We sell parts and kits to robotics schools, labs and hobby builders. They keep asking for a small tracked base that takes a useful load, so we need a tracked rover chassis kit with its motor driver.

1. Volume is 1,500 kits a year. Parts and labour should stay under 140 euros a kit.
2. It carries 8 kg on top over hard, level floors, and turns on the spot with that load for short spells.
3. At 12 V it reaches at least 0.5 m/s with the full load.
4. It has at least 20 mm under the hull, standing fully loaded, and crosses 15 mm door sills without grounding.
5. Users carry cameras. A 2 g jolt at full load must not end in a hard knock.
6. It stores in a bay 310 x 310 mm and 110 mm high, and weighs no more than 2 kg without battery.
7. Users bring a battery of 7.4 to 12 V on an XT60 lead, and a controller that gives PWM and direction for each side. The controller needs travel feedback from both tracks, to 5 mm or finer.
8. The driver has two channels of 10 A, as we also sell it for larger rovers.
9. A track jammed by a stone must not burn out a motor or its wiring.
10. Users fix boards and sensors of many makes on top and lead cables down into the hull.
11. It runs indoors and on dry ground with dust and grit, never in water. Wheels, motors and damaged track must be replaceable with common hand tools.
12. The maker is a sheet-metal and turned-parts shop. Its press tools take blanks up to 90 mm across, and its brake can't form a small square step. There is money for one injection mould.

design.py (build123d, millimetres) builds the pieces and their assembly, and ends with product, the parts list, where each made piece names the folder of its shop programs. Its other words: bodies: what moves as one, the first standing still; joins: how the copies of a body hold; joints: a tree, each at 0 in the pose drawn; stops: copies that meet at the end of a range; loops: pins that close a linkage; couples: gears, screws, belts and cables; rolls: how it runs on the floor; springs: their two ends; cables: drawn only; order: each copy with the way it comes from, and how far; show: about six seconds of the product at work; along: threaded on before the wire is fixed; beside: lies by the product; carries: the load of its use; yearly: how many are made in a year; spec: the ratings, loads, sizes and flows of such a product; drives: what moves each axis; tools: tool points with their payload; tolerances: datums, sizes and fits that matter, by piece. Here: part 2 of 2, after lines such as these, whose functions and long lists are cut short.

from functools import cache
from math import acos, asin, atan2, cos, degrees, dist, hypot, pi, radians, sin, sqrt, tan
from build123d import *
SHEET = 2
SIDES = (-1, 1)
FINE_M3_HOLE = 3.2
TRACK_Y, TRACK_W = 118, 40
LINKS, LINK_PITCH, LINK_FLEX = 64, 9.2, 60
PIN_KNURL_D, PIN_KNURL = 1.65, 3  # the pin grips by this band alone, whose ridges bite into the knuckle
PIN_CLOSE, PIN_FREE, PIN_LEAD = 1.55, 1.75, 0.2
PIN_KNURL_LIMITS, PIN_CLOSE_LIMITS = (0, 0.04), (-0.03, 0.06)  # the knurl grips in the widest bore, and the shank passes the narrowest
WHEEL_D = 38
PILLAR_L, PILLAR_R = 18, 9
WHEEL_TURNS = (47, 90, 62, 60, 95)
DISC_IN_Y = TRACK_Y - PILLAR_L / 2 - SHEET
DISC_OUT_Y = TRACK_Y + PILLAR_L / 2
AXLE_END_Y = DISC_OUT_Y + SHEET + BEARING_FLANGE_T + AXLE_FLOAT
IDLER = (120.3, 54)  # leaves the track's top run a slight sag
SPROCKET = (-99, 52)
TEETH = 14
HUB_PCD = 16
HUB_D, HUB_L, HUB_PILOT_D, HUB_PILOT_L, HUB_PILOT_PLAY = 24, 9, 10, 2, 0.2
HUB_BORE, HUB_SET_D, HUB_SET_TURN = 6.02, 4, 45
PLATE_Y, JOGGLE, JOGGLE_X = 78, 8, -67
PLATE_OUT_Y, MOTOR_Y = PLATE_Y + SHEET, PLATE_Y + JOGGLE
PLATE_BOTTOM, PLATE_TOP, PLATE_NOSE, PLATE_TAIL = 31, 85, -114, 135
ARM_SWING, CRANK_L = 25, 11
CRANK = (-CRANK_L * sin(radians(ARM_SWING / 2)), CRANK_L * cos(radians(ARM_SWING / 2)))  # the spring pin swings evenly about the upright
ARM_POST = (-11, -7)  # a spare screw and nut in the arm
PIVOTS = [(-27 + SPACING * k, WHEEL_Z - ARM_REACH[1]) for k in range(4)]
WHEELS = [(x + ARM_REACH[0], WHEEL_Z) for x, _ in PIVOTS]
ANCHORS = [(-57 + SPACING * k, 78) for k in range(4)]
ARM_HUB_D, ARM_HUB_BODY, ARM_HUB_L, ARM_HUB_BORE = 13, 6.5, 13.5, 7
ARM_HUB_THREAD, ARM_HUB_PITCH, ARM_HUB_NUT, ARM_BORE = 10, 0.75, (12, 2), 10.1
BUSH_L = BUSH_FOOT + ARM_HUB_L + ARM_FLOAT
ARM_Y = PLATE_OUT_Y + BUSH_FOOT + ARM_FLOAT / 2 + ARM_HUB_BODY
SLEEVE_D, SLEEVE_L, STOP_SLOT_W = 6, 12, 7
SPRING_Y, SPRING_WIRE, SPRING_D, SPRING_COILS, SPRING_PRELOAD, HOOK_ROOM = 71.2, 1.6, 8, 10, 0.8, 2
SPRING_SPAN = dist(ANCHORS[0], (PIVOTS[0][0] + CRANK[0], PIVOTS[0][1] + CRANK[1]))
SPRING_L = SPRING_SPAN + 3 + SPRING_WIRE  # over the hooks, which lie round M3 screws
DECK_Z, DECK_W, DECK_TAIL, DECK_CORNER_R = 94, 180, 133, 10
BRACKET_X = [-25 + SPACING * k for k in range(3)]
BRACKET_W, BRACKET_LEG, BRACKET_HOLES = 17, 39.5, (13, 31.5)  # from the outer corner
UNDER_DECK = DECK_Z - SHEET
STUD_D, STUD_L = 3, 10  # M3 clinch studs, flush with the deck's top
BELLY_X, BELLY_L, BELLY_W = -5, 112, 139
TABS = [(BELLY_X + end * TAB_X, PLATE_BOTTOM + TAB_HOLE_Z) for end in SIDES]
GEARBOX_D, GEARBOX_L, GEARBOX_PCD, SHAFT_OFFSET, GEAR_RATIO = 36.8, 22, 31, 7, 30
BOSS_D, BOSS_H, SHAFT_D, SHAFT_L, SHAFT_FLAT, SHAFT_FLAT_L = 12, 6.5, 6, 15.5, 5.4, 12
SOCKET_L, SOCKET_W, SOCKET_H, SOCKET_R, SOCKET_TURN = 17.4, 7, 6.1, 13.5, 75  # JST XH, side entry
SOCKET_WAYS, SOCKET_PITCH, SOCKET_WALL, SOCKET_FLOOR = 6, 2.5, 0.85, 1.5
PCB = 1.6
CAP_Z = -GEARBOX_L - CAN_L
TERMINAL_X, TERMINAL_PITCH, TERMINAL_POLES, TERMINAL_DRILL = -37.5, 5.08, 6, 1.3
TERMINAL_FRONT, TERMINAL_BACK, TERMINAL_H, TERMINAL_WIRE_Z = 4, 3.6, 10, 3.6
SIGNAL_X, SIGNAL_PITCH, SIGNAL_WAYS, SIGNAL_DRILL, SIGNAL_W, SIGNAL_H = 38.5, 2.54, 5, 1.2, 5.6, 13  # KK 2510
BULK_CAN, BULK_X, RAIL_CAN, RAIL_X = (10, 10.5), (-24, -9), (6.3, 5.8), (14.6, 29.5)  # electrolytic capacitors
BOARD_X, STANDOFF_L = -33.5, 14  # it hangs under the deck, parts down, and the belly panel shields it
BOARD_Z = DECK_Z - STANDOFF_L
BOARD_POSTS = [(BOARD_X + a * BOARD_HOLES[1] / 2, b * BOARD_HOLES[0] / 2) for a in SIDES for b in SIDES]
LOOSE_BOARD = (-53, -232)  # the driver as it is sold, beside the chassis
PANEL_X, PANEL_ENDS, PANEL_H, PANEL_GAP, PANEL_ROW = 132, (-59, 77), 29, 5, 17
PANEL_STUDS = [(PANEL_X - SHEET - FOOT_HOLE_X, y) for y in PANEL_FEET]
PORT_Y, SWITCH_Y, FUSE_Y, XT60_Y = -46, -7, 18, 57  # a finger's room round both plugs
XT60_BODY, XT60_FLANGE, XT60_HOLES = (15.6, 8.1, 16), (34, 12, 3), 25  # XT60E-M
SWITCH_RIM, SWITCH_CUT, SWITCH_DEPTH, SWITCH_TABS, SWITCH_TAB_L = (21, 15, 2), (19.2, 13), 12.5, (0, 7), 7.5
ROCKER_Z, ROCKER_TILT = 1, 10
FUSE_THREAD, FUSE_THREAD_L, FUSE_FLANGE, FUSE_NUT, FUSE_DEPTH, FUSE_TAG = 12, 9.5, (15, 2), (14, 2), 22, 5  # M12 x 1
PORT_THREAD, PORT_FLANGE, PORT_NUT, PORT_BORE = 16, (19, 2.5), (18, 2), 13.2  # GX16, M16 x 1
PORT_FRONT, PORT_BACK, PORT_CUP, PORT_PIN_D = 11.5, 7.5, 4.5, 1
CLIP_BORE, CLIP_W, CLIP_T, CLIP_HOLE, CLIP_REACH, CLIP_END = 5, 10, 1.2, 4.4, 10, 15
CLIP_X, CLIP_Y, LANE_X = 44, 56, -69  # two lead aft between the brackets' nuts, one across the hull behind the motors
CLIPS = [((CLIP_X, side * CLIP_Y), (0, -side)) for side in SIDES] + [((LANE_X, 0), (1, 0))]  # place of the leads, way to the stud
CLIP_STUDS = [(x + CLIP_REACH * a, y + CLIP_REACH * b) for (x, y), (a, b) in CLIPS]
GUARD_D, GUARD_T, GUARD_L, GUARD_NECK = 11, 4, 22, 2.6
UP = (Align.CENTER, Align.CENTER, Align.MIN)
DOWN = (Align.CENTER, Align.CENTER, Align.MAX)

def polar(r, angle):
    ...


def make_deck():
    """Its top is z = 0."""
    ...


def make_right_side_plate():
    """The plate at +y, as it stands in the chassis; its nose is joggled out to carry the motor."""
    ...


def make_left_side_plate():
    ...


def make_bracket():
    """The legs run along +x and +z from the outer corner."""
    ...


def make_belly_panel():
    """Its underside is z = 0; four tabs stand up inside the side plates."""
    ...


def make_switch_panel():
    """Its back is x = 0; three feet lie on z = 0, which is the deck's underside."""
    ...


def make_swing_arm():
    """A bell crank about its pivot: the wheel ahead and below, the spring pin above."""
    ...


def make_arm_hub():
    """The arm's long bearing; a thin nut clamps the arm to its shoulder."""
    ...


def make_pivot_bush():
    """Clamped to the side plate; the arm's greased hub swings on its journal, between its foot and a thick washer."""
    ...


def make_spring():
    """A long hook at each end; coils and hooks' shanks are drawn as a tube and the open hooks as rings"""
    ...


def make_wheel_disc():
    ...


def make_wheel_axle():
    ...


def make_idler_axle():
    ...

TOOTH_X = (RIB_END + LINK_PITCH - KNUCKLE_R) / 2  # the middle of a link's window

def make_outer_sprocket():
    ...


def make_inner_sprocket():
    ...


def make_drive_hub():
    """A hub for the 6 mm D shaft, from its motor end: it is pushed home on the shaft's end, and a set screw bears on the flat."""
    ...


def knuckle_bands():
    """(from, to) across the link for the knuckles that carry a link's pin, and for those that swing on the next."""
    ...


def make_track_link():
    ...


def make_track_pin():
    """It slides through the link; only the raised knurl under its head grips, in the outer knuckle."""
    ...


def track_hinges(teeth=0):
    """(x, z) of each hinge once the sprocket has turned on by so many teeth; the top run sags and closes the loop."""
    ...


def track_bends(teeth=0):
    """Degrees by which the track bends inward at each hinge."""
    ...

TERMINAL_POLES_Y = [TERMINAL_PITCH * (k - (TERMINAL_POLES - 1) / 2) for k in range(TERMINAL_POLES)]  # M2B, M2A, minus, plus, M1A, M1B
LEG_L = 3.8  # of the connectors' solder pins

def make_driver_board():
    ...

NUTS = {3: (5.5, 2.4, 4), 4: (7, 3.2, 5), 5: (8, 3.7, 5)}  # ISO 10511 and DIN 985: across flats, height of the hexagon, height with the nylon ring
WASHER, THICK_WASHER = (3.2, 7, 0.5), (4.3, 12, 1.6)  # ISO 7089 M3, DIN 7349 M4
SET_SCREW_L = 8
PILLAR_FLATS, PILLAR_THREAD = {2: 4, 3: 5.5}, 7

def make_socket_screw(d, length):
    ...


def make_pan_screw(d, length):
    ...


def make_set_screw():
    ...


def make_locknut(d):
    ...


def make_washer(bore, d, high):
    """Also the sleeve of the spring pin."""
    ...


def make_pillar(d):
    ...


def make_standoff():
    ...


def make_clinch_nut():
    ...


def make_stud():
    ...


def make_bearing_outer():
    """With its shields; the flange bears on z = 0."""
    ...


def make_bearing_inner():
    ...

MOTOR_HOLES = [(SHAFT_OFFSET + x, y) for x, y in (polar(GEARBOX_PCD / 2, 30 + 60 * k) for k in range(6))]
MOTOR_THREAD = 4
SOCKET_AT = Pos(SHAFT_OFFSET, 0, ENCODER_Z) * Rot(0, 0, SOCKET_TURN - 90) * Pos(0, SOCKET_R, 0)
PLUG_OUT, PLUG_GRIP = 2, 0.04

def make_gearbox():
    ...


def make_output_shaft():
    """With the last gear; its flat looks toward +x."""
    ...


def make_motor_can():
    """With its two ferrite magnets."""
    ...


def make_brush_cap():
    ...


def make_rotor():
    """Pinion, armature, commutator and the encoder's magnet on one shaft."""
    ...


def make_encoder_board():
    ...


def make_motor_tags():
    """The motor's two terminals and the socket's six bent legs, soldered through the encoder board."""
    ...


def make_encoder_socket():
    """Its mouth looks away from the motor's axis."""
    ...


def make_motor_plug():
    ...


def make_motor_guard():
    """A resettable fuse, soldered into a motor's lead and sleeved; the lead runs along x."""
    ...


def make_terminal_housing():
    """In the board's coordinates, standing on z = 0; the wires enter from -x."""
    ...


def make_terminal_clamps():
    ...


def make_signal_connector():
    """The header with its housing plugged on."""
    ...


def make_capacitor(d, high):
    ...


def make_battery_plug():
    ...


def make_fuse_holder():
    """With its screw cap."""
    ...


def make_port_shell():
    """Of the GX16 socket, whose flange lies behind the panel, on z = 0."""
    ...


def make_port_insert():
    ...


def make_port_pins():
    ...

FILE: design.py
def make_thin_nut(d, flats, high):
    with BuildPart() as nut:
        with BuildSketch():
            RegularPolygon(flats / 2, 6, major_radius=False)
        extrude(amount=high)
        Hole(d / 2)
    return nut.part


def make_switch_body():
    (long, wide), end = SWITCH_CUT, SWITCH_CUT[0] / 2 - 0.2
    with BuildPart() as body:
        Box(*SWITCH_RIM, align=UP)
        fillet(body.edges().filter_by(Axis.Z), 1)
        chamfer(body.edges().group_by(Axis.Z)[-1], 0.5)
        Box(long - 0.3, wide - 0.3, SWITCH_DEPTH, align=DOWN)
        with BuildSketch(Plane.XZ):  # snap wedges
            Polygon((end, -0.8), (end + 0.75, -2.9), (end, -0.65 * SWITCH_DEPTH), align=None)
            mirror(about=Plane.YZ)
        extrude(amount=0.22 * wide, both=True)
        with Locations((0, 0, -4.6)):  # well for the rocker
            Box(long - 2.3, wide - 1.7, SWITCH_DEPTH, align=UP, mode=Mode.SUBTRACT)
        with Locations((0, 0, ROCKER_Z)):
            Cylinder(0.65, wide - 0.8, rotation=(90, 0, 0), mode=Mode.SUBTRACT)
        with Locations([(x, 0, -SWITCH_DEPTH - SWITCH_TAB_L / 2) for x in SWITCH_TABS]):
            Box(0.8, 4.8, SWITCH_TAB_L)
            with Locations((0, 0, -0.1 * SWITCH_TAB_L)):
                Cylinder(0.7, 2, rotation=(0, 90, 0), mode=Mode.SUBTRACT)
    return body.part


def make_switch_rocker():
    """Switched off."""
    r, wide = SWITCH_CUT[0] / 2 - 1.3, SWITCH_CUT[1]
    rim = 1.3 + r * tan(radians(ROCKER_TILT))
    with BuildPart() as rocker:
        with BuildSketch(Plane.XZ), Locations(Pos(0, ROCKER_Z) * Rot(0, 0, ROCKER_TILT)):
            Circle(r)
            Polygon((-r, -2), (r, -2), (r, rim), (0, 1.3), (-r, rim), align=None, mode=Mode.INTERSECT)
        extrude(amount=wide / 2 - 1, both=True)
        with Locations((0, 0, ROCKER_Z)):
            Cylinder(0.6, wide - 0.9, rotation=(90, 0, 0))
    return rocker.part


def make_cable_clip():
    """The leads run along y above the origin; both legs lie toward +x."""
    r = CLIP_BORE / 2 + CLIP_T
    with BuildPart() as clip:
        with BuildSketch(Plane.XZ):
            Rectangle(CLIP_END, 2 * CLIP_T, align=(Align.MIN, Align.MIN))
            with Locations((0, r)):
                Circle(r)
                Circle(CLIP_BORE / 2, mode=Mode.SUBTRACT)
        extrude(amount=CLIP_W / 2, both=True)
        fillet(clip.edges().filter_by(Axis.Z).group_by(Axis.X)[-1], 4)
        with Locations((CLIP_REACH, 0, 0)):
            Hole(CLIP_HOLE / 2)
    return clip.part


# ---------------------------------------------------------------- where each copy goes, and in what order

places, bodies, joins, joints, stops, couples, springs, drives = {}, {"hull": []}, [], [], [], [], [], []
HAND = {-1: "left", 1: "right"}


def put(piece, place, body="hull"):
    """Gives the copy's name."""
    places.setdefault(piece, []).append(place)
    bodies.setdefault(body, []).append(name := f"{piece}-{len(places[piece])}")
    return name


def across(side, at, y, way=1, turn=0):
    """At (x, z) and y on that side, with z outward (way 1) or inward (way -1), turned about it."""
    c, s = polar(1, turn)
    return Plane((at[0], side * y, at[1]), (c, 0, s), (0, side * way, 0)).location


def plate(side, at, y, turn=0):
    """A flat piece between y and y + SHEET, with the same outline on both sides."""
    return across(side, at, y if side < 0 else y + SHEET, -side, turn)


def ring(at, r, count, turn):
    return [(at[0] + x, at[1] + z) for x, z in (polar(r, turn + 360 / count * k) for k in range(count))]


def step(copies, way, travel=30):
    return {"put": [copies] if isinstance(copies, str) else copies, "from": list(way), "travel": travel}


def hinge(name, on, side, at, y, **more):
    joints.append({"name": name, "type": "hinge", "on": on, "moves": name, "at": [at[0], side * y, at[1]], "axis": [0, 1, 0], **more})


def wheel_steps(name, carrier, side, at, turn, axle_piece, foot_y):
    """Two discs on three pillars, a flanged bearing in each, on a stub axle."""
    out, inward, corners = (0, side, 0), (0, -side, 0), ring(at, PILLAR_R, 3, turn)
    discs = [put("Wheel disc", plate(side, at, y, turn), name) for y in (DISC_IN_Y, DISC_OUT_Y)]
    faces = [(DISC_IN_Y, -1), (DISC_OUT_Y + SHEET, 1)]
    rings = [[put("Bearing outer ring", across(side, at, *face), name), put("Bearing inner ring", across(side, at, *face), carrier)] for face in faces]
    screws = [[put("Wheel screw", across(side, c, *face), name) for c in corners] for face in faces]
    pillars = [put("Wheel pillar", across(side, c, DISC_IN_Y + SHEET, 1, turn + 120 * k), name) for k, c in enumerate(corners)]
    joins.extend([outer, disc, "press"] for (outer, _), disc in zip(rings, discs))
    hinge(name, carrier, side, at, TRACK_Y)
    rims[name] = discs[1]
    return [{"put": [discs[0]]}, step(rings[0], inward), step(pillars, out), step(screws[0], inward), step(discs[1], out), step(screws[1], out), step(rings[1], out),
                   step(put(axle_piece, across(side, at, foot_y), carrier), inward, 50),
                   step(put("Washer M3", across(side, at, AXLE_END_Y), carrier), out), step(put("Socket screw M3x6", across(side, at, AXLE_END_Y + WASHER[2]), carrier), out)]


def suspension_steps(side, k):
    """One swing arm with its wheel, pivot and spring."""
    arm, wheel, out, inward = f"{HAND[side]} arm {k + 1}", f"{HAND[side]} wheel {k + 1}", (0, side, 0), (0, -side, 0)
    pivot, anchor, outer, washer_y = PIVOTS[k], ANCHORS[k], ARM_Y + SHEET, PLATE_OUT_Y + BUSH_L
    crank, post = ((pivot[0] + x, pivot[1] + z) for x, z in (CRANK, ARM_POST))
    lever, sleeve = put("Swing arm", plate(side, pivot, ARM_Y), arm), put("Stop sleeve", across(side, crank, ARM_Y, -1), arm)
    hinge(arm, "hull", side, pivot, ARM_Y, range=[0, ARM_SWING])
    stops.extend({"joint": arm, "at": angle, "between": [sleeve, f"{HAND[side].title()} side plate-1"]} for angle in (0, ARM_SWING))
    build_wheel = wheel_steps(wheel, arm, side, WHEELS[k], WHEEL_TURNS[k], "Wheel axle", outer)
    a, b = (Vector(x, side * SPRING_Y, z) for x, z in (anchor, crank))
    along = (b - a).normalized()
    a, b = a + along * (SPRING_SPAN - SPRING_L) / 2, b - along * (SPRING_SPAN - SPRING_L) / 2
    spring = put("Spring", Plane(a, along.cross(Vector(0, 1, 0)), along).location)
    springs.append({"copy": spring, "from": ["hull", list(a)], "to": [arm, list(b)]})
    keeper_y = SPRING_Y - HOOK_ROOM / 2
    return [
        {"group": wheel, "steps": build_wheel},
        {"group": arm, "steps": [
            {"put": [lever]}, step(put("Arm hub", across(side, pivot, ARM_Y - ARM_HUB_BODY), arm), inward), step(put("Hub nut", across(side, pivot, outer), arm), out),
            step(put("Spring pin", across(side, crank, outer), arm), out), step(sleeve, inward), step(put("Locknut M3", across(side, crank, ARM_Y - SLEEVE_L, -1), arm), inward),
            step(put("Pan screw M3x8", across(side, post, ARM_Y, -1), arm), inward), step(put("Locknut M3", across(side, post, outer), arm), out),
            step(f"@{wheel}", out), step(put("Axle screw", across(side, WHEELS[k], ARM_Y, -1), arm), inward),
            step(put("Pivot bush", across(side, pivot, PLATE_OUT_Y)), inward), step(put("Thick washer", across(side, pivot, washer_y)), out),
            step(put("Pivot screw", across(side, pivot, washer_y + THICK_WASHER[2])), out)]},
        step(f"@{arm}", out, 70), step(put("Locknut M4", across(side, pivot, PLATE_Y, -1)), inward, 12),
        step(spring, inward, 14), step([put("Locknut M3", across(side, anchor, keeper_y, -1)), put("Locknut M3", across(side, crank, keeper_y, -1), arm)], inward, 10)]


HINGES, BENDS = track_hinges(), track_bends()
FIRST_TOOTH = Vector(HINGES[0]) + (Vector(HINGES[1]) - Vector(HINGES[0])) * TOOTH_X / LINK_PITCH - Vector(SPROCKET)
TOOTH_TURN = degrees(atan2(FIRST_TOOTH.Y, FIRST_TOOTH.X)) + 6 * 360 / TEETH


def encoder_face(side):
    """Where the encoder board's parts go: on the right it is soldered on half a turn round, so that both motors' plugs point up."""
    return across(side, SPROCKET, MOTOR_Y) * Pos(SHAFT_OFFSET, 0, 0) * Rot(0, 0, 90 + 90 * side) * Pos(-SHAFT_OFFSET, 0, 0)


def drive_steps(side):
    """The gearmotor, and the sprocket on its shaft."""
    drive, rotor, out, inward = f"{HAND[side]} sprocket", f"{HAND[side]} rotor", (0, side, 0), (0, -side, 0)
    face, motor_axis, flat = across(side, SPROCKET, MOTOR_Y), (SPROCKET[0] + SHAFT_OFFSET, SPROCKET[1]), TOOTH_TURN - side * HUB_SET_TURN
    encoder = encoder_face(side)
    case = [put(piece, face) for piece in ("Gearbox", "Motor can", "Brush cap")] + [put(piece, encoder) for piece in ("Encoder board", "Motor tags", "Encoder socket")]
    shaft, armature = put("Output shaft", across(side, SPROCKET, MOTOR_Y, 1, flat), drive), put("Rotor", face, rotor)
    plug = put("Motor plug", encoder * SOCKET_AT)
    joins.append([plug, case[-1], "press"])  # it is held by its contacts and a friction catch, and pulls out by hand
    hinge(drive, "hull", side, SPROCKET, TRACK_Y)
    hinge(rotor, "hull", side, motor_axis, MOTOR_Y + CAP_Z)
    couples.append({"follows": rotor, "drive": drive, "ratio": GEAR_RATIO, "between": [armature, shaft], "unit": True})  # several spur stages lie between the two
    drives.append({"joint": drive, "by": [case[0], shaft], "rated": 0.1, "peak": 0.44, "speed": 293 * 6})
    corners, hub_at = ring(SPROCKET, HUB_PCD / 2, 4, TOOTH_TURN), across(side, SPROCKET, DISC_IN_Y - HUB_L, 1, TOOTH_TURN)
    inner, outer = put("Inner sprocket", plate(side, SPROCKET, DISC_IN_Y, TOOTH_TURN), drive), put("Outer sprocket", plate(side, SPROCKET, DISC_OUT_Y, TOOTH_TURN), drive)
    x, z = polar(1, flat)
    set_screw = put("Set screw", hub_at * Plane((*polar(SHAFT_FLAT - SHAFT_D / 2 + SET_SCREW_L, HUB_SET_TURN), HUB_L / 2), z_dir=(*polar(1, HUB_SET_TURN), 0)).location, drive)
    fit_motor = [step([*case, shaft, armature], inward, 26), step([put("Motor screw", across(side, c, MOTOR_Y + SHEET)) for c in ring(motor_axis, GEARBOX_PCD / 2, 6, 30)], out), step(plug, (encoder * SOCKET_AT).y_axis.direction, 8)]
    fit_sprocket = [
        {"group": drive, "steps": [
            {"put": [put("Drive hub", hub_at, drive)]}, step(inner, out), step([put("Sprocket pillar", across(side, c, DISC_IN_Y + SHEET, 1, TOOTH_TURN + 90 * k), drive) for k, c in enumerate(corners)], out),
            step([put("Hub screw", across(side, c, DISC_IN_Y - HUB_L, -1), drive) for c in corners], inward), step(outer, out),
            step([put("Pan screw M3x6", across(side, c, DISC_OUT_Y + SHEET), drive) for c in corners], out)]},
        step(f"@{drive}", out, 50), step(set_screw, (x, 0, z), 10)]
    return fit_motor, fit_sprocket


def track_steps(side):
    """Each link carries the pin that the link before it swings on."""
    names, pins, steps = [f"{HAND[side]} sprocket", *(f"{HAND[side]} link {k + 1}" for k in range(1, LINKS))], [], []
    for k, ((x, z), (next_x, next_z), bent) in enumerate(zip(HINGES, HINGES[1:] + HINGES[:1], BENDS)):
        outward = Vector(next_z - z, 0, x - next_x).normalized()
        link = put("Track link", Plane((x, side * TRACK_Y, z), (next_x - x, 0, next_z - z), outward).location, names[k])
        pins.append(put("Track pin", across(side, (x, z), TRACK_Y + TRACK_W / 2), names[k]))
        joins.append([pins[-1], link, "press"])
        steps.append(step(link, outward, 12))
        if k:
            hinge(names[k], names[k - 1], side, (x, z), TRACK_Y, range=[round(bent) - LINK_FLEX if k > 1 else 0, round(bent) + LINK_FLEX], limp=True)
    loops.append({"between": [names[-1], names[0]], "at": [HINGES[0][0], side * TRACK_Y, HINGES[0][1]], "axis": [0, 1, 0]})
    # The links are pinned into a strip on the bench and only the closing pin on the rover; here all are laid and pinned in place
    return [*steps, step(pins, (0, side, 0), TRACK_W + 5)]


def board_steps(name, place):
    board, top, up = put("Driver board", place), place * Pos(0, 0, PCB), place.z_axis.direction
    housing, clamps, signal = (put(piece, top) for piece in ("Terminal housing", "Terminal clamps", "Signal connector"))
    cans = [put("Bulk capacitor", top * Pos(x, 0)) for x in BULK_X] + [put("Rail capacitor", top * Pos(x, 0) * Rot(0, 0, 90)) for x in RAIL_X]
    joins.extend([part, board, "solder"] for part in (clamps, signal, *cans))
    drivers[name] = [board, housing, clamps, signal, *cans]
    return {"group": name, "steps": [{"put": [board]}, step(cans, up, 20), step([housing, clamps], up, 20), step(signal, up, 20)]}


def bracket_steps(side, x):
    """The steps that screw a bracket under the deck, and those that screw the side plate to it."""
    above, beside = [(x, side * (PLATE_Y - hole)) for hole in BRACKET_HOLES], [(x, UNDER_DECK - hole) for hole in BRACKET_HOLES]
    to_deck = [step(put("Bracket", Plane((x, side * PLATE_Y, UNDER_DECK), (0, -side, 0), BELOW).location), BELOW, 70), step([put("Frame screw", Pos(*at, DECK_Z)) for at in above], ABOVE),
               step([put("Locknut M5", Plane((*at, UNDER_DECK - SHEET), (1, 0, 0), BELOW).location) for at in above], BELOW, 10)]
    to_plate = [step([put("Frame screw", across(side, at, PLATE_OUT_Y)) for at in beside], (0, side, 0)), step([put("Locknut M5", across(side, at, PLATE_Y - SHEET, -1)) for at in beside], (0, -side, 0), 7)]
    return to_deck, to_plate


def hung(x, y, z=UNDER_DECK, way=(1, 0)):
    """Upside down, with x along that way."""
    return Plane((x, y, z), (*way, 0), BELOW).location


def panel_steps():
    """The switch panel with its battery plug, fuse, main switch and the socket for the controller."""
    on_face = lambda y, x=0, way=AFT: Plane((PANEL_X + x, y, UNDER_DECK - PANEL_ROW), RIGHT, way).location
    panel, holes = put("Switch panel", hung(PANEL_X - SHEET, 0, way=(-1, 0))), [XT60_Y + side * XT60_HOLES / 2 for side in SIDES]
    pivot = on_face(SWITCH_Y, ROCKER_Z)
    switch = [put("Switch body", on_face(SWITCH_Y)), put("Switch rocker", on_face(SWITCH_Y), "main switch")]
    shell, insert, pins = (put(f"Controller port {part}", on_face(PORT_Y, -SHEET)) for part in ("shell", "insert", "pins"))
    joins.extend([part, insert, "press"] for part in (shell, pins))
    joins.append([switch[0], panel, "snap"])
    joints.append({"name": "main switch", "type": "hinge", "on": "hull", "moves": "main switch", "at": list(pivot.position), "axis": list(ABOVE), "range": [0, 2 * ROCKER_TILT], "holds_by": switch})
    return {"group": "switch panel", "steps": [
        {"put": [panel]}, step(put("Battery plug", on_face(XT60_Y)), AFT), step([put("Plug screw", on_face(y, XT60_FLANGE[2])) for y in holes], AFT),
        step([put("Locknut M3", on_face(y, -SHEET, FORE) * Rot(0, 0, 30)) for y in holes], FORE),
        step(put("Fuse holder", on_face(FUSE_Y)), AFT), step(put("Panel nut", on_face(FUSE_Y, -SHEET, FORE)), FORE),
        step([shell, insert, pins], FORE), step(put("Port nut", on_face(PORT_Y)), AFT), step(switch, AFT)]}


ABOVE, BELOW, FORE, AFT, LEFT, RIGHT = (0, 0, 1), (0, 0, -1), (-1, 0, 0), (1, 0, 0), (0, -1, 0), (0, 1, 0)
rims, drivers, loops = {}, {}, []
deck = put("Deck", Pos(0, 0, DECK_Z))
posts = [put(piece, hung(x, y, DECK_Z)) for piece, spots in (("Standoff", BOARD_POSTS), ("Clinch stud", PANEL_STUDS + CLIP_STUDS)) for x, y in spots]
joins += [[post, deck, "press"] for post in posts]
order = [{"put": [deck]}, step(posts, ABOVE)]
for side in SIDES:
    out, inward = (0, side, 0), (0, -side, 0)
    front, middle, rear = (bracket_steps(side, x) for x in BRACKET_X)  # the middle one goes first, while a spanner has room
    fit_motor, fit_sprocket = drive_steps(side)
    build_idler = wheel_steps(f"{HAND[side]} idler", "hull", side, IDLER, WHEEL_TURNS[-1], "Idler axle", PLATE_OUT_Y)
    order += [
        {"group": f"{HAND[side]} side", "steps": [
            {"put": [put(f"{HAND[side].title()} side plate", Pos())]}, step([put("Anchor screw", across(side, at, PLATE_OUT_Y)) for at in ANCHORS], out),
            step([put("Locknut M3", across(side, at, PLATE_Y, -1, 30)) for at in ANCHORS], inward, 16)]},
        *middle[0], step(f"@{HAND[side]} side", out), *middle[1], *front[0], *front[1], *rear[0], *rear[1],
        *fit_motor, *fit_sprocket, *(s for k in range(4) for s in suspension_steps(side, k)),
        {"group": f"{HAND[side]} idler", "steps": build_idler}, step(f"@{HAND[side]} idler", out, 60),
        step(put("Thick washer", across(side, IDLER, PLATE_Y, -1)), inward, 12), step(put("Idler screw", across(side, IDLER, PLATE_Y - THICK_WASHER[2], -1)), inward, 12),
    ]

# All electrics hang under the deck. The belly panel carries none: its four screws open the way to the driver's terminals, buttons and lamps.
GUARDS = {-1: Plane((LANE_X + 1, 25, 84), RIGHT, AFT), 1: Plane((-50, 52, 58), AFT, RIGHT)}
belly, under_clip = put("Belly panel", Pos(BELLY_X, 0, PLATE_BOTTOM)), UNDER_DECK - 2 * CLIP_T
clinch_nuts = {side: [put("Clinch nut", across(side, at, PLATE_Y - SHEET, -1)) for at in TABS] for side in SIDES}
joins += [[nut, belly, "press"] for nut in clinch_nuts[-1] + clinch_nuts[1]]
order += [
    panel_steps(), {"put": ["@switch panel"], "path": [[0, 0, -STUD_L], [50, 0, 0]]}, step([put("Locknut M3", hung(x, y, UNDER_DECK - SHEET)) for x, y in PANEL_STUDS], BELOW, 28),
    step([put("Cable clip", hung(*at, way=way)) for at, way in CLIPS], BELOW, 12), step([put("Washer M3", hung(x, y, under_clip)) for x, y in CLIP_STUDS], BELOW, 12),
    step([put("Locknut M3", hung(x, y, under_clip - WASHER[2])) for x, y in CLIP_STUDS], BELOW, 12),
    board_steps("driver", hung(BOARD_X, 0, BOARD_Z, (0, -1))), step("@driver", BELOW, 60), step([put("Pan screw M3x6", hung(x, y, BOARD_Z - PCB)) for x, y in BOARD_POSTS], BELOW),
    step([put("Motor guard", GUARDS[side].location) for side in SIDES], BELOW, 60),
    {"group": "belly", "steps": [{"put": [belly]}, *(step(clinch_nuts[side], (0, -side, 0)) for side in SIDES)]}, step("@belly", BELOW, 60),
]
for side in SIDES:
    order += [step([put("Socket screw M3x6", across(side, at, PLATE_OUT_Y)) for at in TABS], (0, side, 0), 70), *track_steps(side)]
# The kit has one driver; it is drawn twice, as it is sold and as it is wired
order += [board_steps("loose driver", Pos(*LOOSE_BOARD, LEG_L - PCB)), step("@loose driver", ABOVE)]

if __name__ == "__main__":
    def copies(piece, shape):
        return [place * shape for place in places[piece]]

    assembly = Compound(children=[
        *copies("Deck", make_deck()),  # Deck
        *copies("Left side plate", make_left_side_plate()),  # Left side plate
        *copies("Right side plate", make_right_side_plate()),  # Right side plate
        *copies("Bracket", make_bracket()),  # Bracket
        *copies("Belly panel", make_belly_panel()),  # Belly panel
        *copies("Switch panel", make_switch_panel()),  # Switch panel
        *copies("Swing arm", make_swing_arm()),  # Swing arm
        *copies("Arm hub", make_arm_hub()),  # Arm hub
        *copies("Pivot bush", make_pivot_bush()),  # Pivot bush
        *copies("Spring", make_spring()),  # Spring
        *copies("Wheel disc", make_wheel_disc()),  # Wheel disc
        *copies("Wheel axle", make_wheel_axle()),  # Wheel axle
        *copies("Idler axle", make_idler_axle()),  # Idler axle
        *copies("Inner sprocket", make_inner_sprocket()),  # Inner sprocket
        *copies("Outer sprocket", make_outer_sprocket()),  # Outer sprocket
        *copies("Drive hub", make_drive_hub()),  # Drive hub
        *copies("Track link", make_track_link()),  # Track link
        *copies("Track pin", make_track_pin()),  # Track pin
        *copies("Driver board", make_driver_board()),  # Driver board
        *copies("Gearbox", make_gearbox()),  # Gearbox
        *copies("Output shaft", make_output_shaft()),  # Output shaft
        *copies("Motor can", make_motor_can()),  # Motor can
        *copies("Brush cap", make_brush_cap()),  # Brush cap
        *copies("Rotor", make_rotor()),  # Rotor
        *copies("Encoder board", make_encoder_board()),  # Encoder board
        *copies("Motor tags", make_motor_tags()),  # Motor tags
        *copies("Encoder socket", make_encoder_socket()),  # Encoder socket
        *copies("Motor plug", make_motor_plug()),  # Motor plug
        *copies("Motor guard", make_motor_guard()),  # Motor guard
        *copies("Bearing outer ring", make_bearing_outer()),  # Bearing outer ring
        *copies("Bearing inner ring", make_bearing_inner()),  # Bearing inner ring
        *copies("Wheel pillar", make_pillar(2)),  # Wheel pillar
        *copies("Sprocket pillar", make_pillar(3)),  # Sprocket pillar
        *copies("Standoff", make_standoff()),  # Standoff
        *copies("Clinch nut", make_clinch_nut()),  # Clinch nut
        *copies("Terminal housing", make_terminal_housing()),  # Terminal housing
        *copies("Terminal clamps", make_terminal_clamps()),  # Terminal clamps
        *copies("Signal connector", make_signal_connector()),  # Signal connector
        *copies("Bulk capacitor", make_capacitor(*BULK_CAN)),  # Bulk capacitor
        *copies("Rail capacitor", make_capacitor(*RAIL_CAN)),  # Rail capacitor
        *copies("Battery plug", make_battery_plug()),  # Battery plug
        *copies("Fuse holder", make_fuse_holder()),  # Fuse holder
        *copies("Switch body", make_switch_body()),  # Switch body
        *copies("Switch rocker", make_switch_rocker()),  # Switch rocker
        *copies("Controller port shell", make_port_shell()),  # Controller port shell
        *copies("Controller port insert", make_port_insert()),  # Controller port insert
        *copies("Controller port pins", make_port_pins()),  # Controller port pins
        *copies("Port nut", make_thin_nut(PORT_THREAD, *PORT_NUT)),  # Port nut
        *copies("Panel nut", make_thin_nut(FUSE_THREAD, *FUSE_NUT)),  # Panel nut
        *copies("Hub nut", make_thin_nut(ARM_HUB_THREAD, *ARM_HUB_NUT)),  # Hub nut
        *copies("Cable clip", make_cable_clip()),  # Cable clip
        *copies("Clinch stud", make_stud()),  # Clinch stud
        *copies("Frame screw", make_socket_screw(5, 10)),  # Frame screw
        *copies("Anchor screw", make_socket_screw(3, 16)),  # Anchor screw
        *copies("Spring pin", make_socket_screw(3, 25)),  # Spring pin
        *copies("Stop sleeve", make_washer(FINE_M3_HOLE, SLEEVE_D, SLEEVE_L)),  # Stop sleeve
        *copies("Socket screw M3x6", make_socket_screw(3, 6)),  # Socket screw M3x6
        *copies("Idler screw", make_socket_screw(4, 10)),  # Idler screw
        *copies("Hub screw", make_pan_screw(3, 16)),  # Hub screw
        *copies("Plug screw", make_pan_screw(3, 10)),  # Plug screw
        *copies("Wheel screw", make_socket_screw(2, 6)),  # Wheel screw
        *copies("Motor screw", make_pan_screw(3, 5)),  # Motor screw
        *copies("Pan screw M3x6", make_pan_screw(3, 6)),  # Pan screw M3x6
        *copies("Pan screw M3x8", make_pan_screw(3, 8)),  # Pan screw M3x8
        *copies("Axle screw", make_pan_screw(4, 8)),  # Axle screw
        *copies("Pivot screw", make_socket_screw(4, 25)),  # Pivot screw
        *copies("Set screw", make_set_screw()),  # Set screw
        *copies("Washer M3", make_washer(*WASHER)),  # Washer M3
        *copies("Thick washer", make_washer(*THICK_WASHER)),  # Thick washer
        *copies("Locknut M3", make_locknut(3)),  # Locknut M3
        *copies("Locknut M4", make_locknut(4)),  # Locknut M4
        *copies("Locknut M5", make_locknut(5)),  # Locknut M5
    ])

# Electrics. Motor rail: the buyer's 7.4 to 12 V battery, with its own low-voltage guard, on the keyed XT60 plug, through a slow 4 A fuse for the wiring and
# the main switch at the tail, which cuts both drives, to the driver's terminal (1 mm2). Channel 1 drives the left motor, channel 2 the right one (10 A each,
# 0.35 mm2), each through a resettable fuse of its own that holds 0.75 A and opens from 1.5 A. A motor takes 0.36 A rated; stalled behind that fuse and its
# leads (4.1 ohms in all) it takes 1.8 A at 7.4 V or 2.9 A at 12 V, which its 3 A plug bears, and is cut off in about 40 s or 8 s. Turning on the spot with
# the full payload takes 1.2 to 1.6 A, so that load is for short duty. There is no brake: the bridges short the motors.
# Gate rail 12 V and logic rail 5 V are made on the driver, which takes any duty up to a steady high.
# Encoder rail: 5 V, 20 mA, from the buyer's controller, at the ten-way socket with ground, the four encoder signals, and PWM and direction of both channels.
WIRE_Z, CLIP_Z, PANEL_Z = BOARD_Z - PCB - TERMINAL_WIRE_Z, UNDER_DECK - CLIP_T - CLIP_BORE / 2, UNDER_DECK - PANEL_ROW
POWER_WIRE, MOTOR_WIRE, ENCODER_WIRE, SIGNAL_WIRE = 2.4, 1.4, 2, 2.8
cables = []


def lead(d, colour, *points):
    cables.append({"d": d, "finish": f"{colour} plastic", "through": [["hull", list(at), list(way)] for at, way in points]})


def into_terminal(pole):
    x = BOARD_X - TERMINAL_POLES_Y[pole]
    return [((x, TERMINAL_FRONT - TERMINAL_X + 2, WIRE_Z), LEFT), ((x, -TERMINAL_X, WIRE_Z), LEFT)]


def from_motor(side, pin):
    """Out of the motor's plug, so many ways from its middle: behind it on the left, ahead of it on the right."""
    plug = encoder_face(side) * SOCKET_AT
    return (plug * Pos(pin * SOCKET_PITCH, SOCKET_W / 2 + PLUG_OUT, -SOCKET_H / 2)).position, plug.y_axis.direction


def at_guard(side, end):
    return GUARDS[side].origin + GUARDS[side].x_dir * end * GUARD_L / 2, GUARDS[side].x_dir


def across_hull(way, aft, high):
    """Through the clip behind the motors, at that place in its bore."""
    return [((LANE_X + aft, end * way[1] * CLIP_W / 2, CLIP_Z + high), way) for end in SIDES]


def along_hull(y, way, high=0):
    """Between the nuts of the two rear brackets, and through the clip between them."""
    return [((x, y, CLIP_Z + high - sag), way) for x, sag in ((BRACKET_X[1] - BRACKET_W / 2, 0.5), (CLIP_X, 0), (BRACKET_X[2] + BRACKET_W / 2, 0.5))[::way[0]]]


def at_panel(y, depth, way, high=0):
    return (PANEL_X - depth, y, PANEL_Z + high), way


# The leads in the hull
port_depth, fuse_depth, plug_depth, tab_depth = SHEET + PORT_BACK + PORT_CUP, FUSE_DEPTH + FUSE_TAG, XT60_BODY[2] - XT60_FLANGE[2], SWITCH_DEPTH + SWITCH_TAB_L
lead(MOTOR_WIRE, "red", from_motor(-1, 2.5), ((-74, -26, 80), (1, 1, 1)), *across_hull(RIGHT, 1.3, -0.8), at_guard(-1, -1))
lead(MOTOR_WIRE, "red", at_guard(-1, 1), ((-56, 52, 78), AFT), *into_terminal(5))
lead(MOTOR_WIRE, "black", from_motor(-1, -2.5), ((-80, -24, 88), (1, 1, 0)), *across_hull(RIGHT, -0.2, 1.4), ((-73, 36, 88), RIGHT), ((-54, 56, 79), AFT), *into_terminal(4))
lead(MOTOR_WIRE, "red", from_motor(1, -2.5), ((-82, 42, 84), (1, 1, 0)), ((-71, 50, 70), (1, 1, -4)), at_guard(1, -1))  # swapped with the black one, as the board is turned
lead(MOTOR_WIRE, "red", at_guard(1, 1), ((-28, 52, 67), (1, 0, 3)), *into_terminal(1))
lead(MOTOR_WIRE, "black", from_motor(1, 2.5), ((-92, 44, 82), (1, 1, 0)), ((-70, 58, 68), (1, 0, -2)), ((-45, 57, 50), AFT), ((-21, 55, 65), (1, 0, 4)), *into_terminal(0))
lead(ENCODER_WIRE, "grey", from_motor(1, 0), ((-82, 24, 85), (1, -1, 0)), *across_hull(LEFT, -1, -0.9), ((-71, -24, 87.5), LEFT), ((-67, -43, 86), (1, -3, 0)),
     ((-50, -55, 85), AFT), *along_hull(-CLIP_Y + 1.1, AFT, 0.9), at_panel(PORT_Y + 3, port_depth, AFT, 3))
lead(ENCODER_WIRE, "grey", from_motor(-1, 0), ((-76, -44, 80), (1, -1, 0)), ((-50, -58, 83), AFT), *along_hull(-CLIP_Y - 1.1, AFT, 0.9), at_panel(PORT_Y - 3, port_depth, AFT, 3))
lead(SIGNAL_WIRE, "grey", ((BOARD_X, 0.5 - SIGNAL_X, BOARD_Z - PCB - SIGNAL_H), BELOW), ((BOARD_X + 12, -44, 54), (3, -1, 0)), ((-4, -54, 72), (1, 0, 2)),
     *along_hull(-CLIP_Y, AFT, -1.1), at_panel(PORT_Y, port_depth, AFT, -4))
lead(POWER_WIRE, "red", at_panel(XT60_Y - 3.6, plug_depth, FORE), at_panel(XT60_Y - 3.6, fuse_depth, FORE), at_panel((XT60_Y + FUSE_Y) / 2, fuse_depth + 14, LEFT), at_panel(FUSE_Y + 3, fuse_depth, AFT))
lead(POWER_WIRE, "red", at_panel(FUSE_Y - 3, fuse_depth, FORE), at_panel((FUSE_Y - 3 + SWITCH_Y + SWITCH_TABS[1]) / 2, fuse_depth + 7.5, LEFT), at_panel(SWITCH_Y + SWITCH_TABS[1], fuse_depth, AFT), at_panel(SWITCH_Y + SWITCH_TABS[1], tab_depth, AFT))
lead(POWER_WIRE, "red", at_panel(SWITCH_Y, tab_depth, FORE), at_panel(SWITCH_Y, fuse_depth, FORE), ((86, 20, 82), RIGHT), ((86, 42, 87), RIGHT), *along_hull(CLIP_Y - 1.25, FORE),
     ((-8, 56, 80), (-3, 1, -1)), ((-24, 59, 77), FORE), *into_terminal(3))
lead(POWER_WIRE, "black", at_panel(XT60_Y + 3.6, plug_depth, FORE), *along_hull(CLIP_Y + 1.25, FORE), ((-18, 55, 84), (-3, -1, -2)), *into_terminal(2))


def made(folder, material, finish):
    return {"folder": folder, "material": material, "finish": finish}


def bought(name, material, finish, grams, **more):
    return {"bought": name, "material": material, "finish": finish, "grams": grams, **more}


def thread(d, pitch, start, end, male=False):
    return {"male": male, "d": d, "pitch": pitch, "from": list(start), "to": list(end)}

def pillar(d, pitch, grams):
    return bought(f"hexagon standoff M{d} x {PILLAR_L}, female-female, {PILLAR_FLATS[d]} across flats, brass", "brass", "brass", grams,
                  threads=[thread(d, pitch, (0, 0, 0), (0, 0, PILLAR_THREAD)), thread(d, pitch, (0, 0, PILLAR_L), (0, 0, PILLAR_L - PILLAR_THREAD))])


def thin_nut(d, pitch, flats, high, finish, grams):
    return bought(f"thin panel nut M{d}x{pitch}, hexagon {flats}, {high} thick, brass", "brass", finish, grams, threads=[thread(d, pitch, (0, 0, 0), (0, 0, high))])


SHEET_ALLOY, ANODISED = "aluminium 5052-H32", "aluminium"
GEARMOTOR = "gear motor 37 mm, 12 V, 366 rpm, 0.1 N m, 30:1 spur gearbox, Hall encoder"
BEARING = "flanged ball bearing MF105ZZ, 5 x 10 x 4"
TERMINAL = "KF128 screw terminal, 6 ways, 5.08 mm, 300 V, 10 A"
SWITCH = "rectangular rocker switch 21 x 15, cut-out 19.2 x 13, 1-pole, 10 A"
PORT = "GX aviation connector, 16 mm panel socket, 10 pins, 125 V, 3 A"
END_WHEELS = [f"{hand} wheel {k}" for hand in HAND.values() for k in (1, len(WHEELS))]
TRIP, STRIDES, SETTLED = 5, 4, 2


def driving(stride):
    teeth = stride / STRIDES
    move = {"roll": teeth * LINK_PITCH} | {f"{hand} sprocket": -360 * teeth / TEETH for hand in HAND.values()}
    move |= {name: -degrees(2 * teeth * LINK_PITCH / WHEEL_D) for name in rims if name not in END_WHEELS}
    for k, (drawn, now) in enumerate(zip(BENDS[1:], track_bends(teeth)[1:]), 2):
        move |= {f"{hand} link {k}": round(drawn - now, 3) for hand in HAND.values()}
    return {"move": move, "seconds": 0.08, "steady": True}


def springing(lifted=None):
    return {"move": {name: ARM_SWING if name.endswith(f" {lifted}") else SETTLED for name in bodies if " arm " in name}, "seconds": 0.4}


strides = [driving(k) for k in range(TRIP * STRIDES + 1)]

product = {
    "name": "Tracked rover chassis kit",
    "yearly": 1500,
    "pieces": {
        "Deck": made("deck", SHEET_ALLOY, ANODISED),
        "Left side plate": made("left_side_plate", SHEET_ALLOY, ANODISED),
        "Right side plate": made("right_side_plate", SHEET_ALLOY, ANODISED),
        "Bracket": made("bracket", SHEET_ALLOY, ANODISED),
        "Belly panel": made("belly_panel", SHEET_ALLOY, ANODISED),
        "Switch panel": made("switch_panel", SHEET_ALLOY, ANODISED),
        "Swing arm": made("swing_arm", "structural steel S355", "nickel"),
        "Arm hub": made("arm_hub", "brass C360", "brass"),
        "Pivot bush": made("pivot_bush", "free-cutting steel 11SMnPb30", "nickel"),
        "Spring": made("spring", "spring steel", "blackened steel"),
        "Wheel disc": made("wheel_disc", SHEET_ALLOY, ANODISED),
        "Wheel axle": made("wheel_axle", "free-cutting steel 11SMnPb30", "nickel"),
        "Idler axle": made("idler_axle", "free-cutting steel 11SMnPb30", "nickel"),
        "Inner sprocket": made("inner_sprocket", "aluminium 6061-T6", ANODISED),
        "Outer sprocket": made("outer_sprocket", "aluminium 6061-T6", ANODISED),
        "Drive hub": made("drive_hub", "aluminium 6061-T6", ANODISED),
        "Track link": made("track_link", "acetal (POM)", "black plastic"),
        "Track pin": made("track_pin", "cold-heading steel C10C", "blackened steel"),
        "Driver board": made("driver_board", "FR4", "black plastic"),
        "Gearbox": bought(GEARMOTOR, "steel", "zinc steel", 74, threads=[thread(3, 0.5, (x, y, 0), (x, y, -MOTOR_THREAD)) for x, y in MOTOR_HOLES]),
        "Output shaft": bought(GEARMOTOR, "steel", "steel", 8),
        "Motor can": bought(GEARMOTOR, "steel", "zinc steel", 46),
        "Brush cap": bought(GEARMOTOR, "PA66", "black plastic", 5),
        "Rotor": bought(GEARMOTOR, "steel", "blackened steel", 30),
        "Encoder board": bought(GEARMOTOR, "FR4", "#14602f plastic", 2.5),
        "Motor tags": bought(GEARMOTOR, "brass, tinned", "tin", 0.2),
        "Encoder socket": bought(GEARMOTOR, "PA66", "white plastic", 0.3),
        "Motor plug": bought("JST XH plug, 6 ways, 3 A a way", "PA66", "white plastic", 0.4),
        "Motor guard": bought("resettable PTC fuse RXEF075, holds 0.75 A, opens at 1.5 A, 72 V, in heat-shrink sleeve", "polyolefin", "black plastic", 0.6),
        "Bearing outer ring": bought(BEARING, "bearing steel", "steel", 1),
        "Bearing inner ring": bought(BEARING, "bearing steel", "steel", 0.4),
        "Wheel pillar": pillar(2, 0.4, 1.7),
        "Sprocket pillar": pillar(3, 0.5, 3.1),
        "Standoff": {"bought": f"STANDOFF M3x{STANDOFF_L}"},
        "Clinch nut": {"bought": "CLINCH M3"},
        "Terminal housing": bought(TERMINAL, "PA66", "#6fbf73 plastic", 1.6),
        "Terminal clamps": bought(TERMINAL, "brass, tinned", "tin", 3.7),
        "Signal connector": bought("KK 2510 header with housing, 5 ways, 2.54 mm", "PA66, tinned brass pins", "#eadfc0 plastic", 1),
        "Bulk capacitor": bought("SMD electrolytic capacitor, 330 uF 35 V, 10 x 10.5", "aluminium", "aluminium", 1.3),
        "Rail capacitor": bought("SMD electrolytic capacitor, 47 uF 25 V, 6.3 x 5.8", "aluminium", "aluminium", 0.3),
        "Battery plug": bought("XT60E-M battery plug, panel mount, male, 30 A", "PA66", "yellow plastic", 5),
        "Fuse holder": bought("panel fuse holder 5 x 20, M12 x 1, with slow fuse 4 A", "PA66", "black plastic", 6, threads=[thread(FUSE_THREAD, 1, (0, 0, 0), (0, 0, -FUSE_THREAD_L), True)]),
        "Switch body": bought(SWITCH, "PA66", "black plastic", 3),
        "Switch rocker": bought(SWITCH, "PA66", "red plastic", 1),
        "Controller port shell": bought(PORT, "zinc alloy, nickel plated", "nickel", 9.6, threads=[thread(PORT_THREAD, 1, (0, 0, 0), (0, 0, PORT_FRONT), True)]),
        "Controller port insert": bought(PORT, "phenolic", "black plastic", 1.2),
        "Controller port pins": bought(PORT, "brass, silver plated", "brass", 1.1),
        "Port nut": thin_nut(PORT_THREAD, 1, *PORT_NUT, "nickel", 1.4),
        "Panel nut": thin_nut(FUSE_THREAD, 1, *FUSE_NUT, "nickel", 1),
        "Hub nut": thin_nut(ARM_HUB_THREAD, ARM_HUB_PITCH, *ARM_HUB_NUT, "nickel", 0.8),
        "Cable clip": bought(f"nylon P-clip {CLIP_BORE} mm, 10 wide, M4, black", "PA6", "black plastic", 0.5),
        "Clinch stud": {"bought": f"STUD M3x{STUD_L}"},
        "Frame screw": {"bought": "ISO4762 M5x10", "finish": "nickel"},
        "Anchor screw": {"bought": "ISO4762 M3x16", "finish": "nickel"},
        "Spring pin": {"bought": "ISO4762 M3x25", "finish": "nickel"},
        "Stop sleeve": bought(f"round spacer M3 x {SLEEVE_L}, plain, outside {SLEEVE_D}, steel", "free-cutting steel 11SMnPb30", "nickel", 1.9),
        "Pivot screw": {"bought": "ISO4762 M4x25", "finish": "nickel"},
        "Axle screw": {"bought": "ISO7045 M4x8", "finish": "nickel"},
        "Idler screw": {"bought": "ISO4762 M4x10", "finish": "nickel"},
        "Socket screw M3x6": {"bought": "ISO4762 M3x6", "finish": "nickel"},
        "Wheel screw": {"bought": "ISO4762 M2x6", "finish": "nickel"},
        "Motor screw": {"bought": "ISO7045 M3x5", "finish": "nickel"},
        "Pan screw M3x6": {"bought": "ISO7045 M3x6", "finish": "nickel"},
        "Pan screw M3x8": {"bought": "ISO7045 M3x8", "finish": "nickel"},
        "Plug screw": {"bought": "ISO7045 M3x10", "finish": "nickel"},
        "Hub screw": {"bought": "ISO7045 M3x16", "finish": "nickel"},
        "Set screw": {"bought": f"ISO4026 M{HUB_SET_D}x{SET_SCREW_L}"},
        "Washer M3": {"bought": "ISO7089 M3"},
        "Thick washer": bought("thick washer DIN 7349 M4, 4.3 x 12 x 1.6, steel", "steel", "zinc steel", 1.2),
        "Locknut M3": {"bought": "ISO10511 M3"},
        "Locknut M4": {"bought": "ISO10511 M4"},
        "Locknut M5": bought("nylon-insert nut DIN 985 M5, 8 across flats, 5 high", "steel", "zinc steel", 1.2, threads=[thread(5, 0.8, (0, 0, 0), (0, 0, NUTS[5][2]))]),
    },
    "tolerances": {
        "Track pin": {"features": [{"at": [0, 0, -PIN_KNURL / 2], "d": PIN_KNURL_D, "size": list(PIN_KNURL_LIMITS)}]},
        "Track link": {"features": [{"at": [0, (a + b) / 2, 0], "d": PIN_CLOSE, "size": list(PIN_CLOSE_LIMITS)} for a, b in knuckle_bands()[0]]},
    },
    "bodies": bodies,
    "joins": joins,  # every screw without a locknut, and every hub nut, is also set with medium thread locker, which no join names
    "joints": joints,
    "stops": stops,
    "couples": couples,
    "loops": loops,
    "springs": springs,
    "rolls": {"along": [-1, 0, 0], "wheels": [[name, rims[name]] for name in END_WHEELS]},
    "drives": drives,
    "cables": cables,
    "order": order,
    "beside": drivers["loose driver"],
    "tools": [{"on": "Deck-1", "at": [BRACKET_X[1], 0, DECK_Z], "payload_kg": 8}],
    "carries": [{"on": ["Deck-1"], "newtons": 80}],
    "show": [springing(), *strides[1:], *(springing(k) for k in range(1, 5)), springing(), *strides[-2::-1]],
    "spec": {"size": [270, 277, None], "grams": 1800, "volts": 12},
}
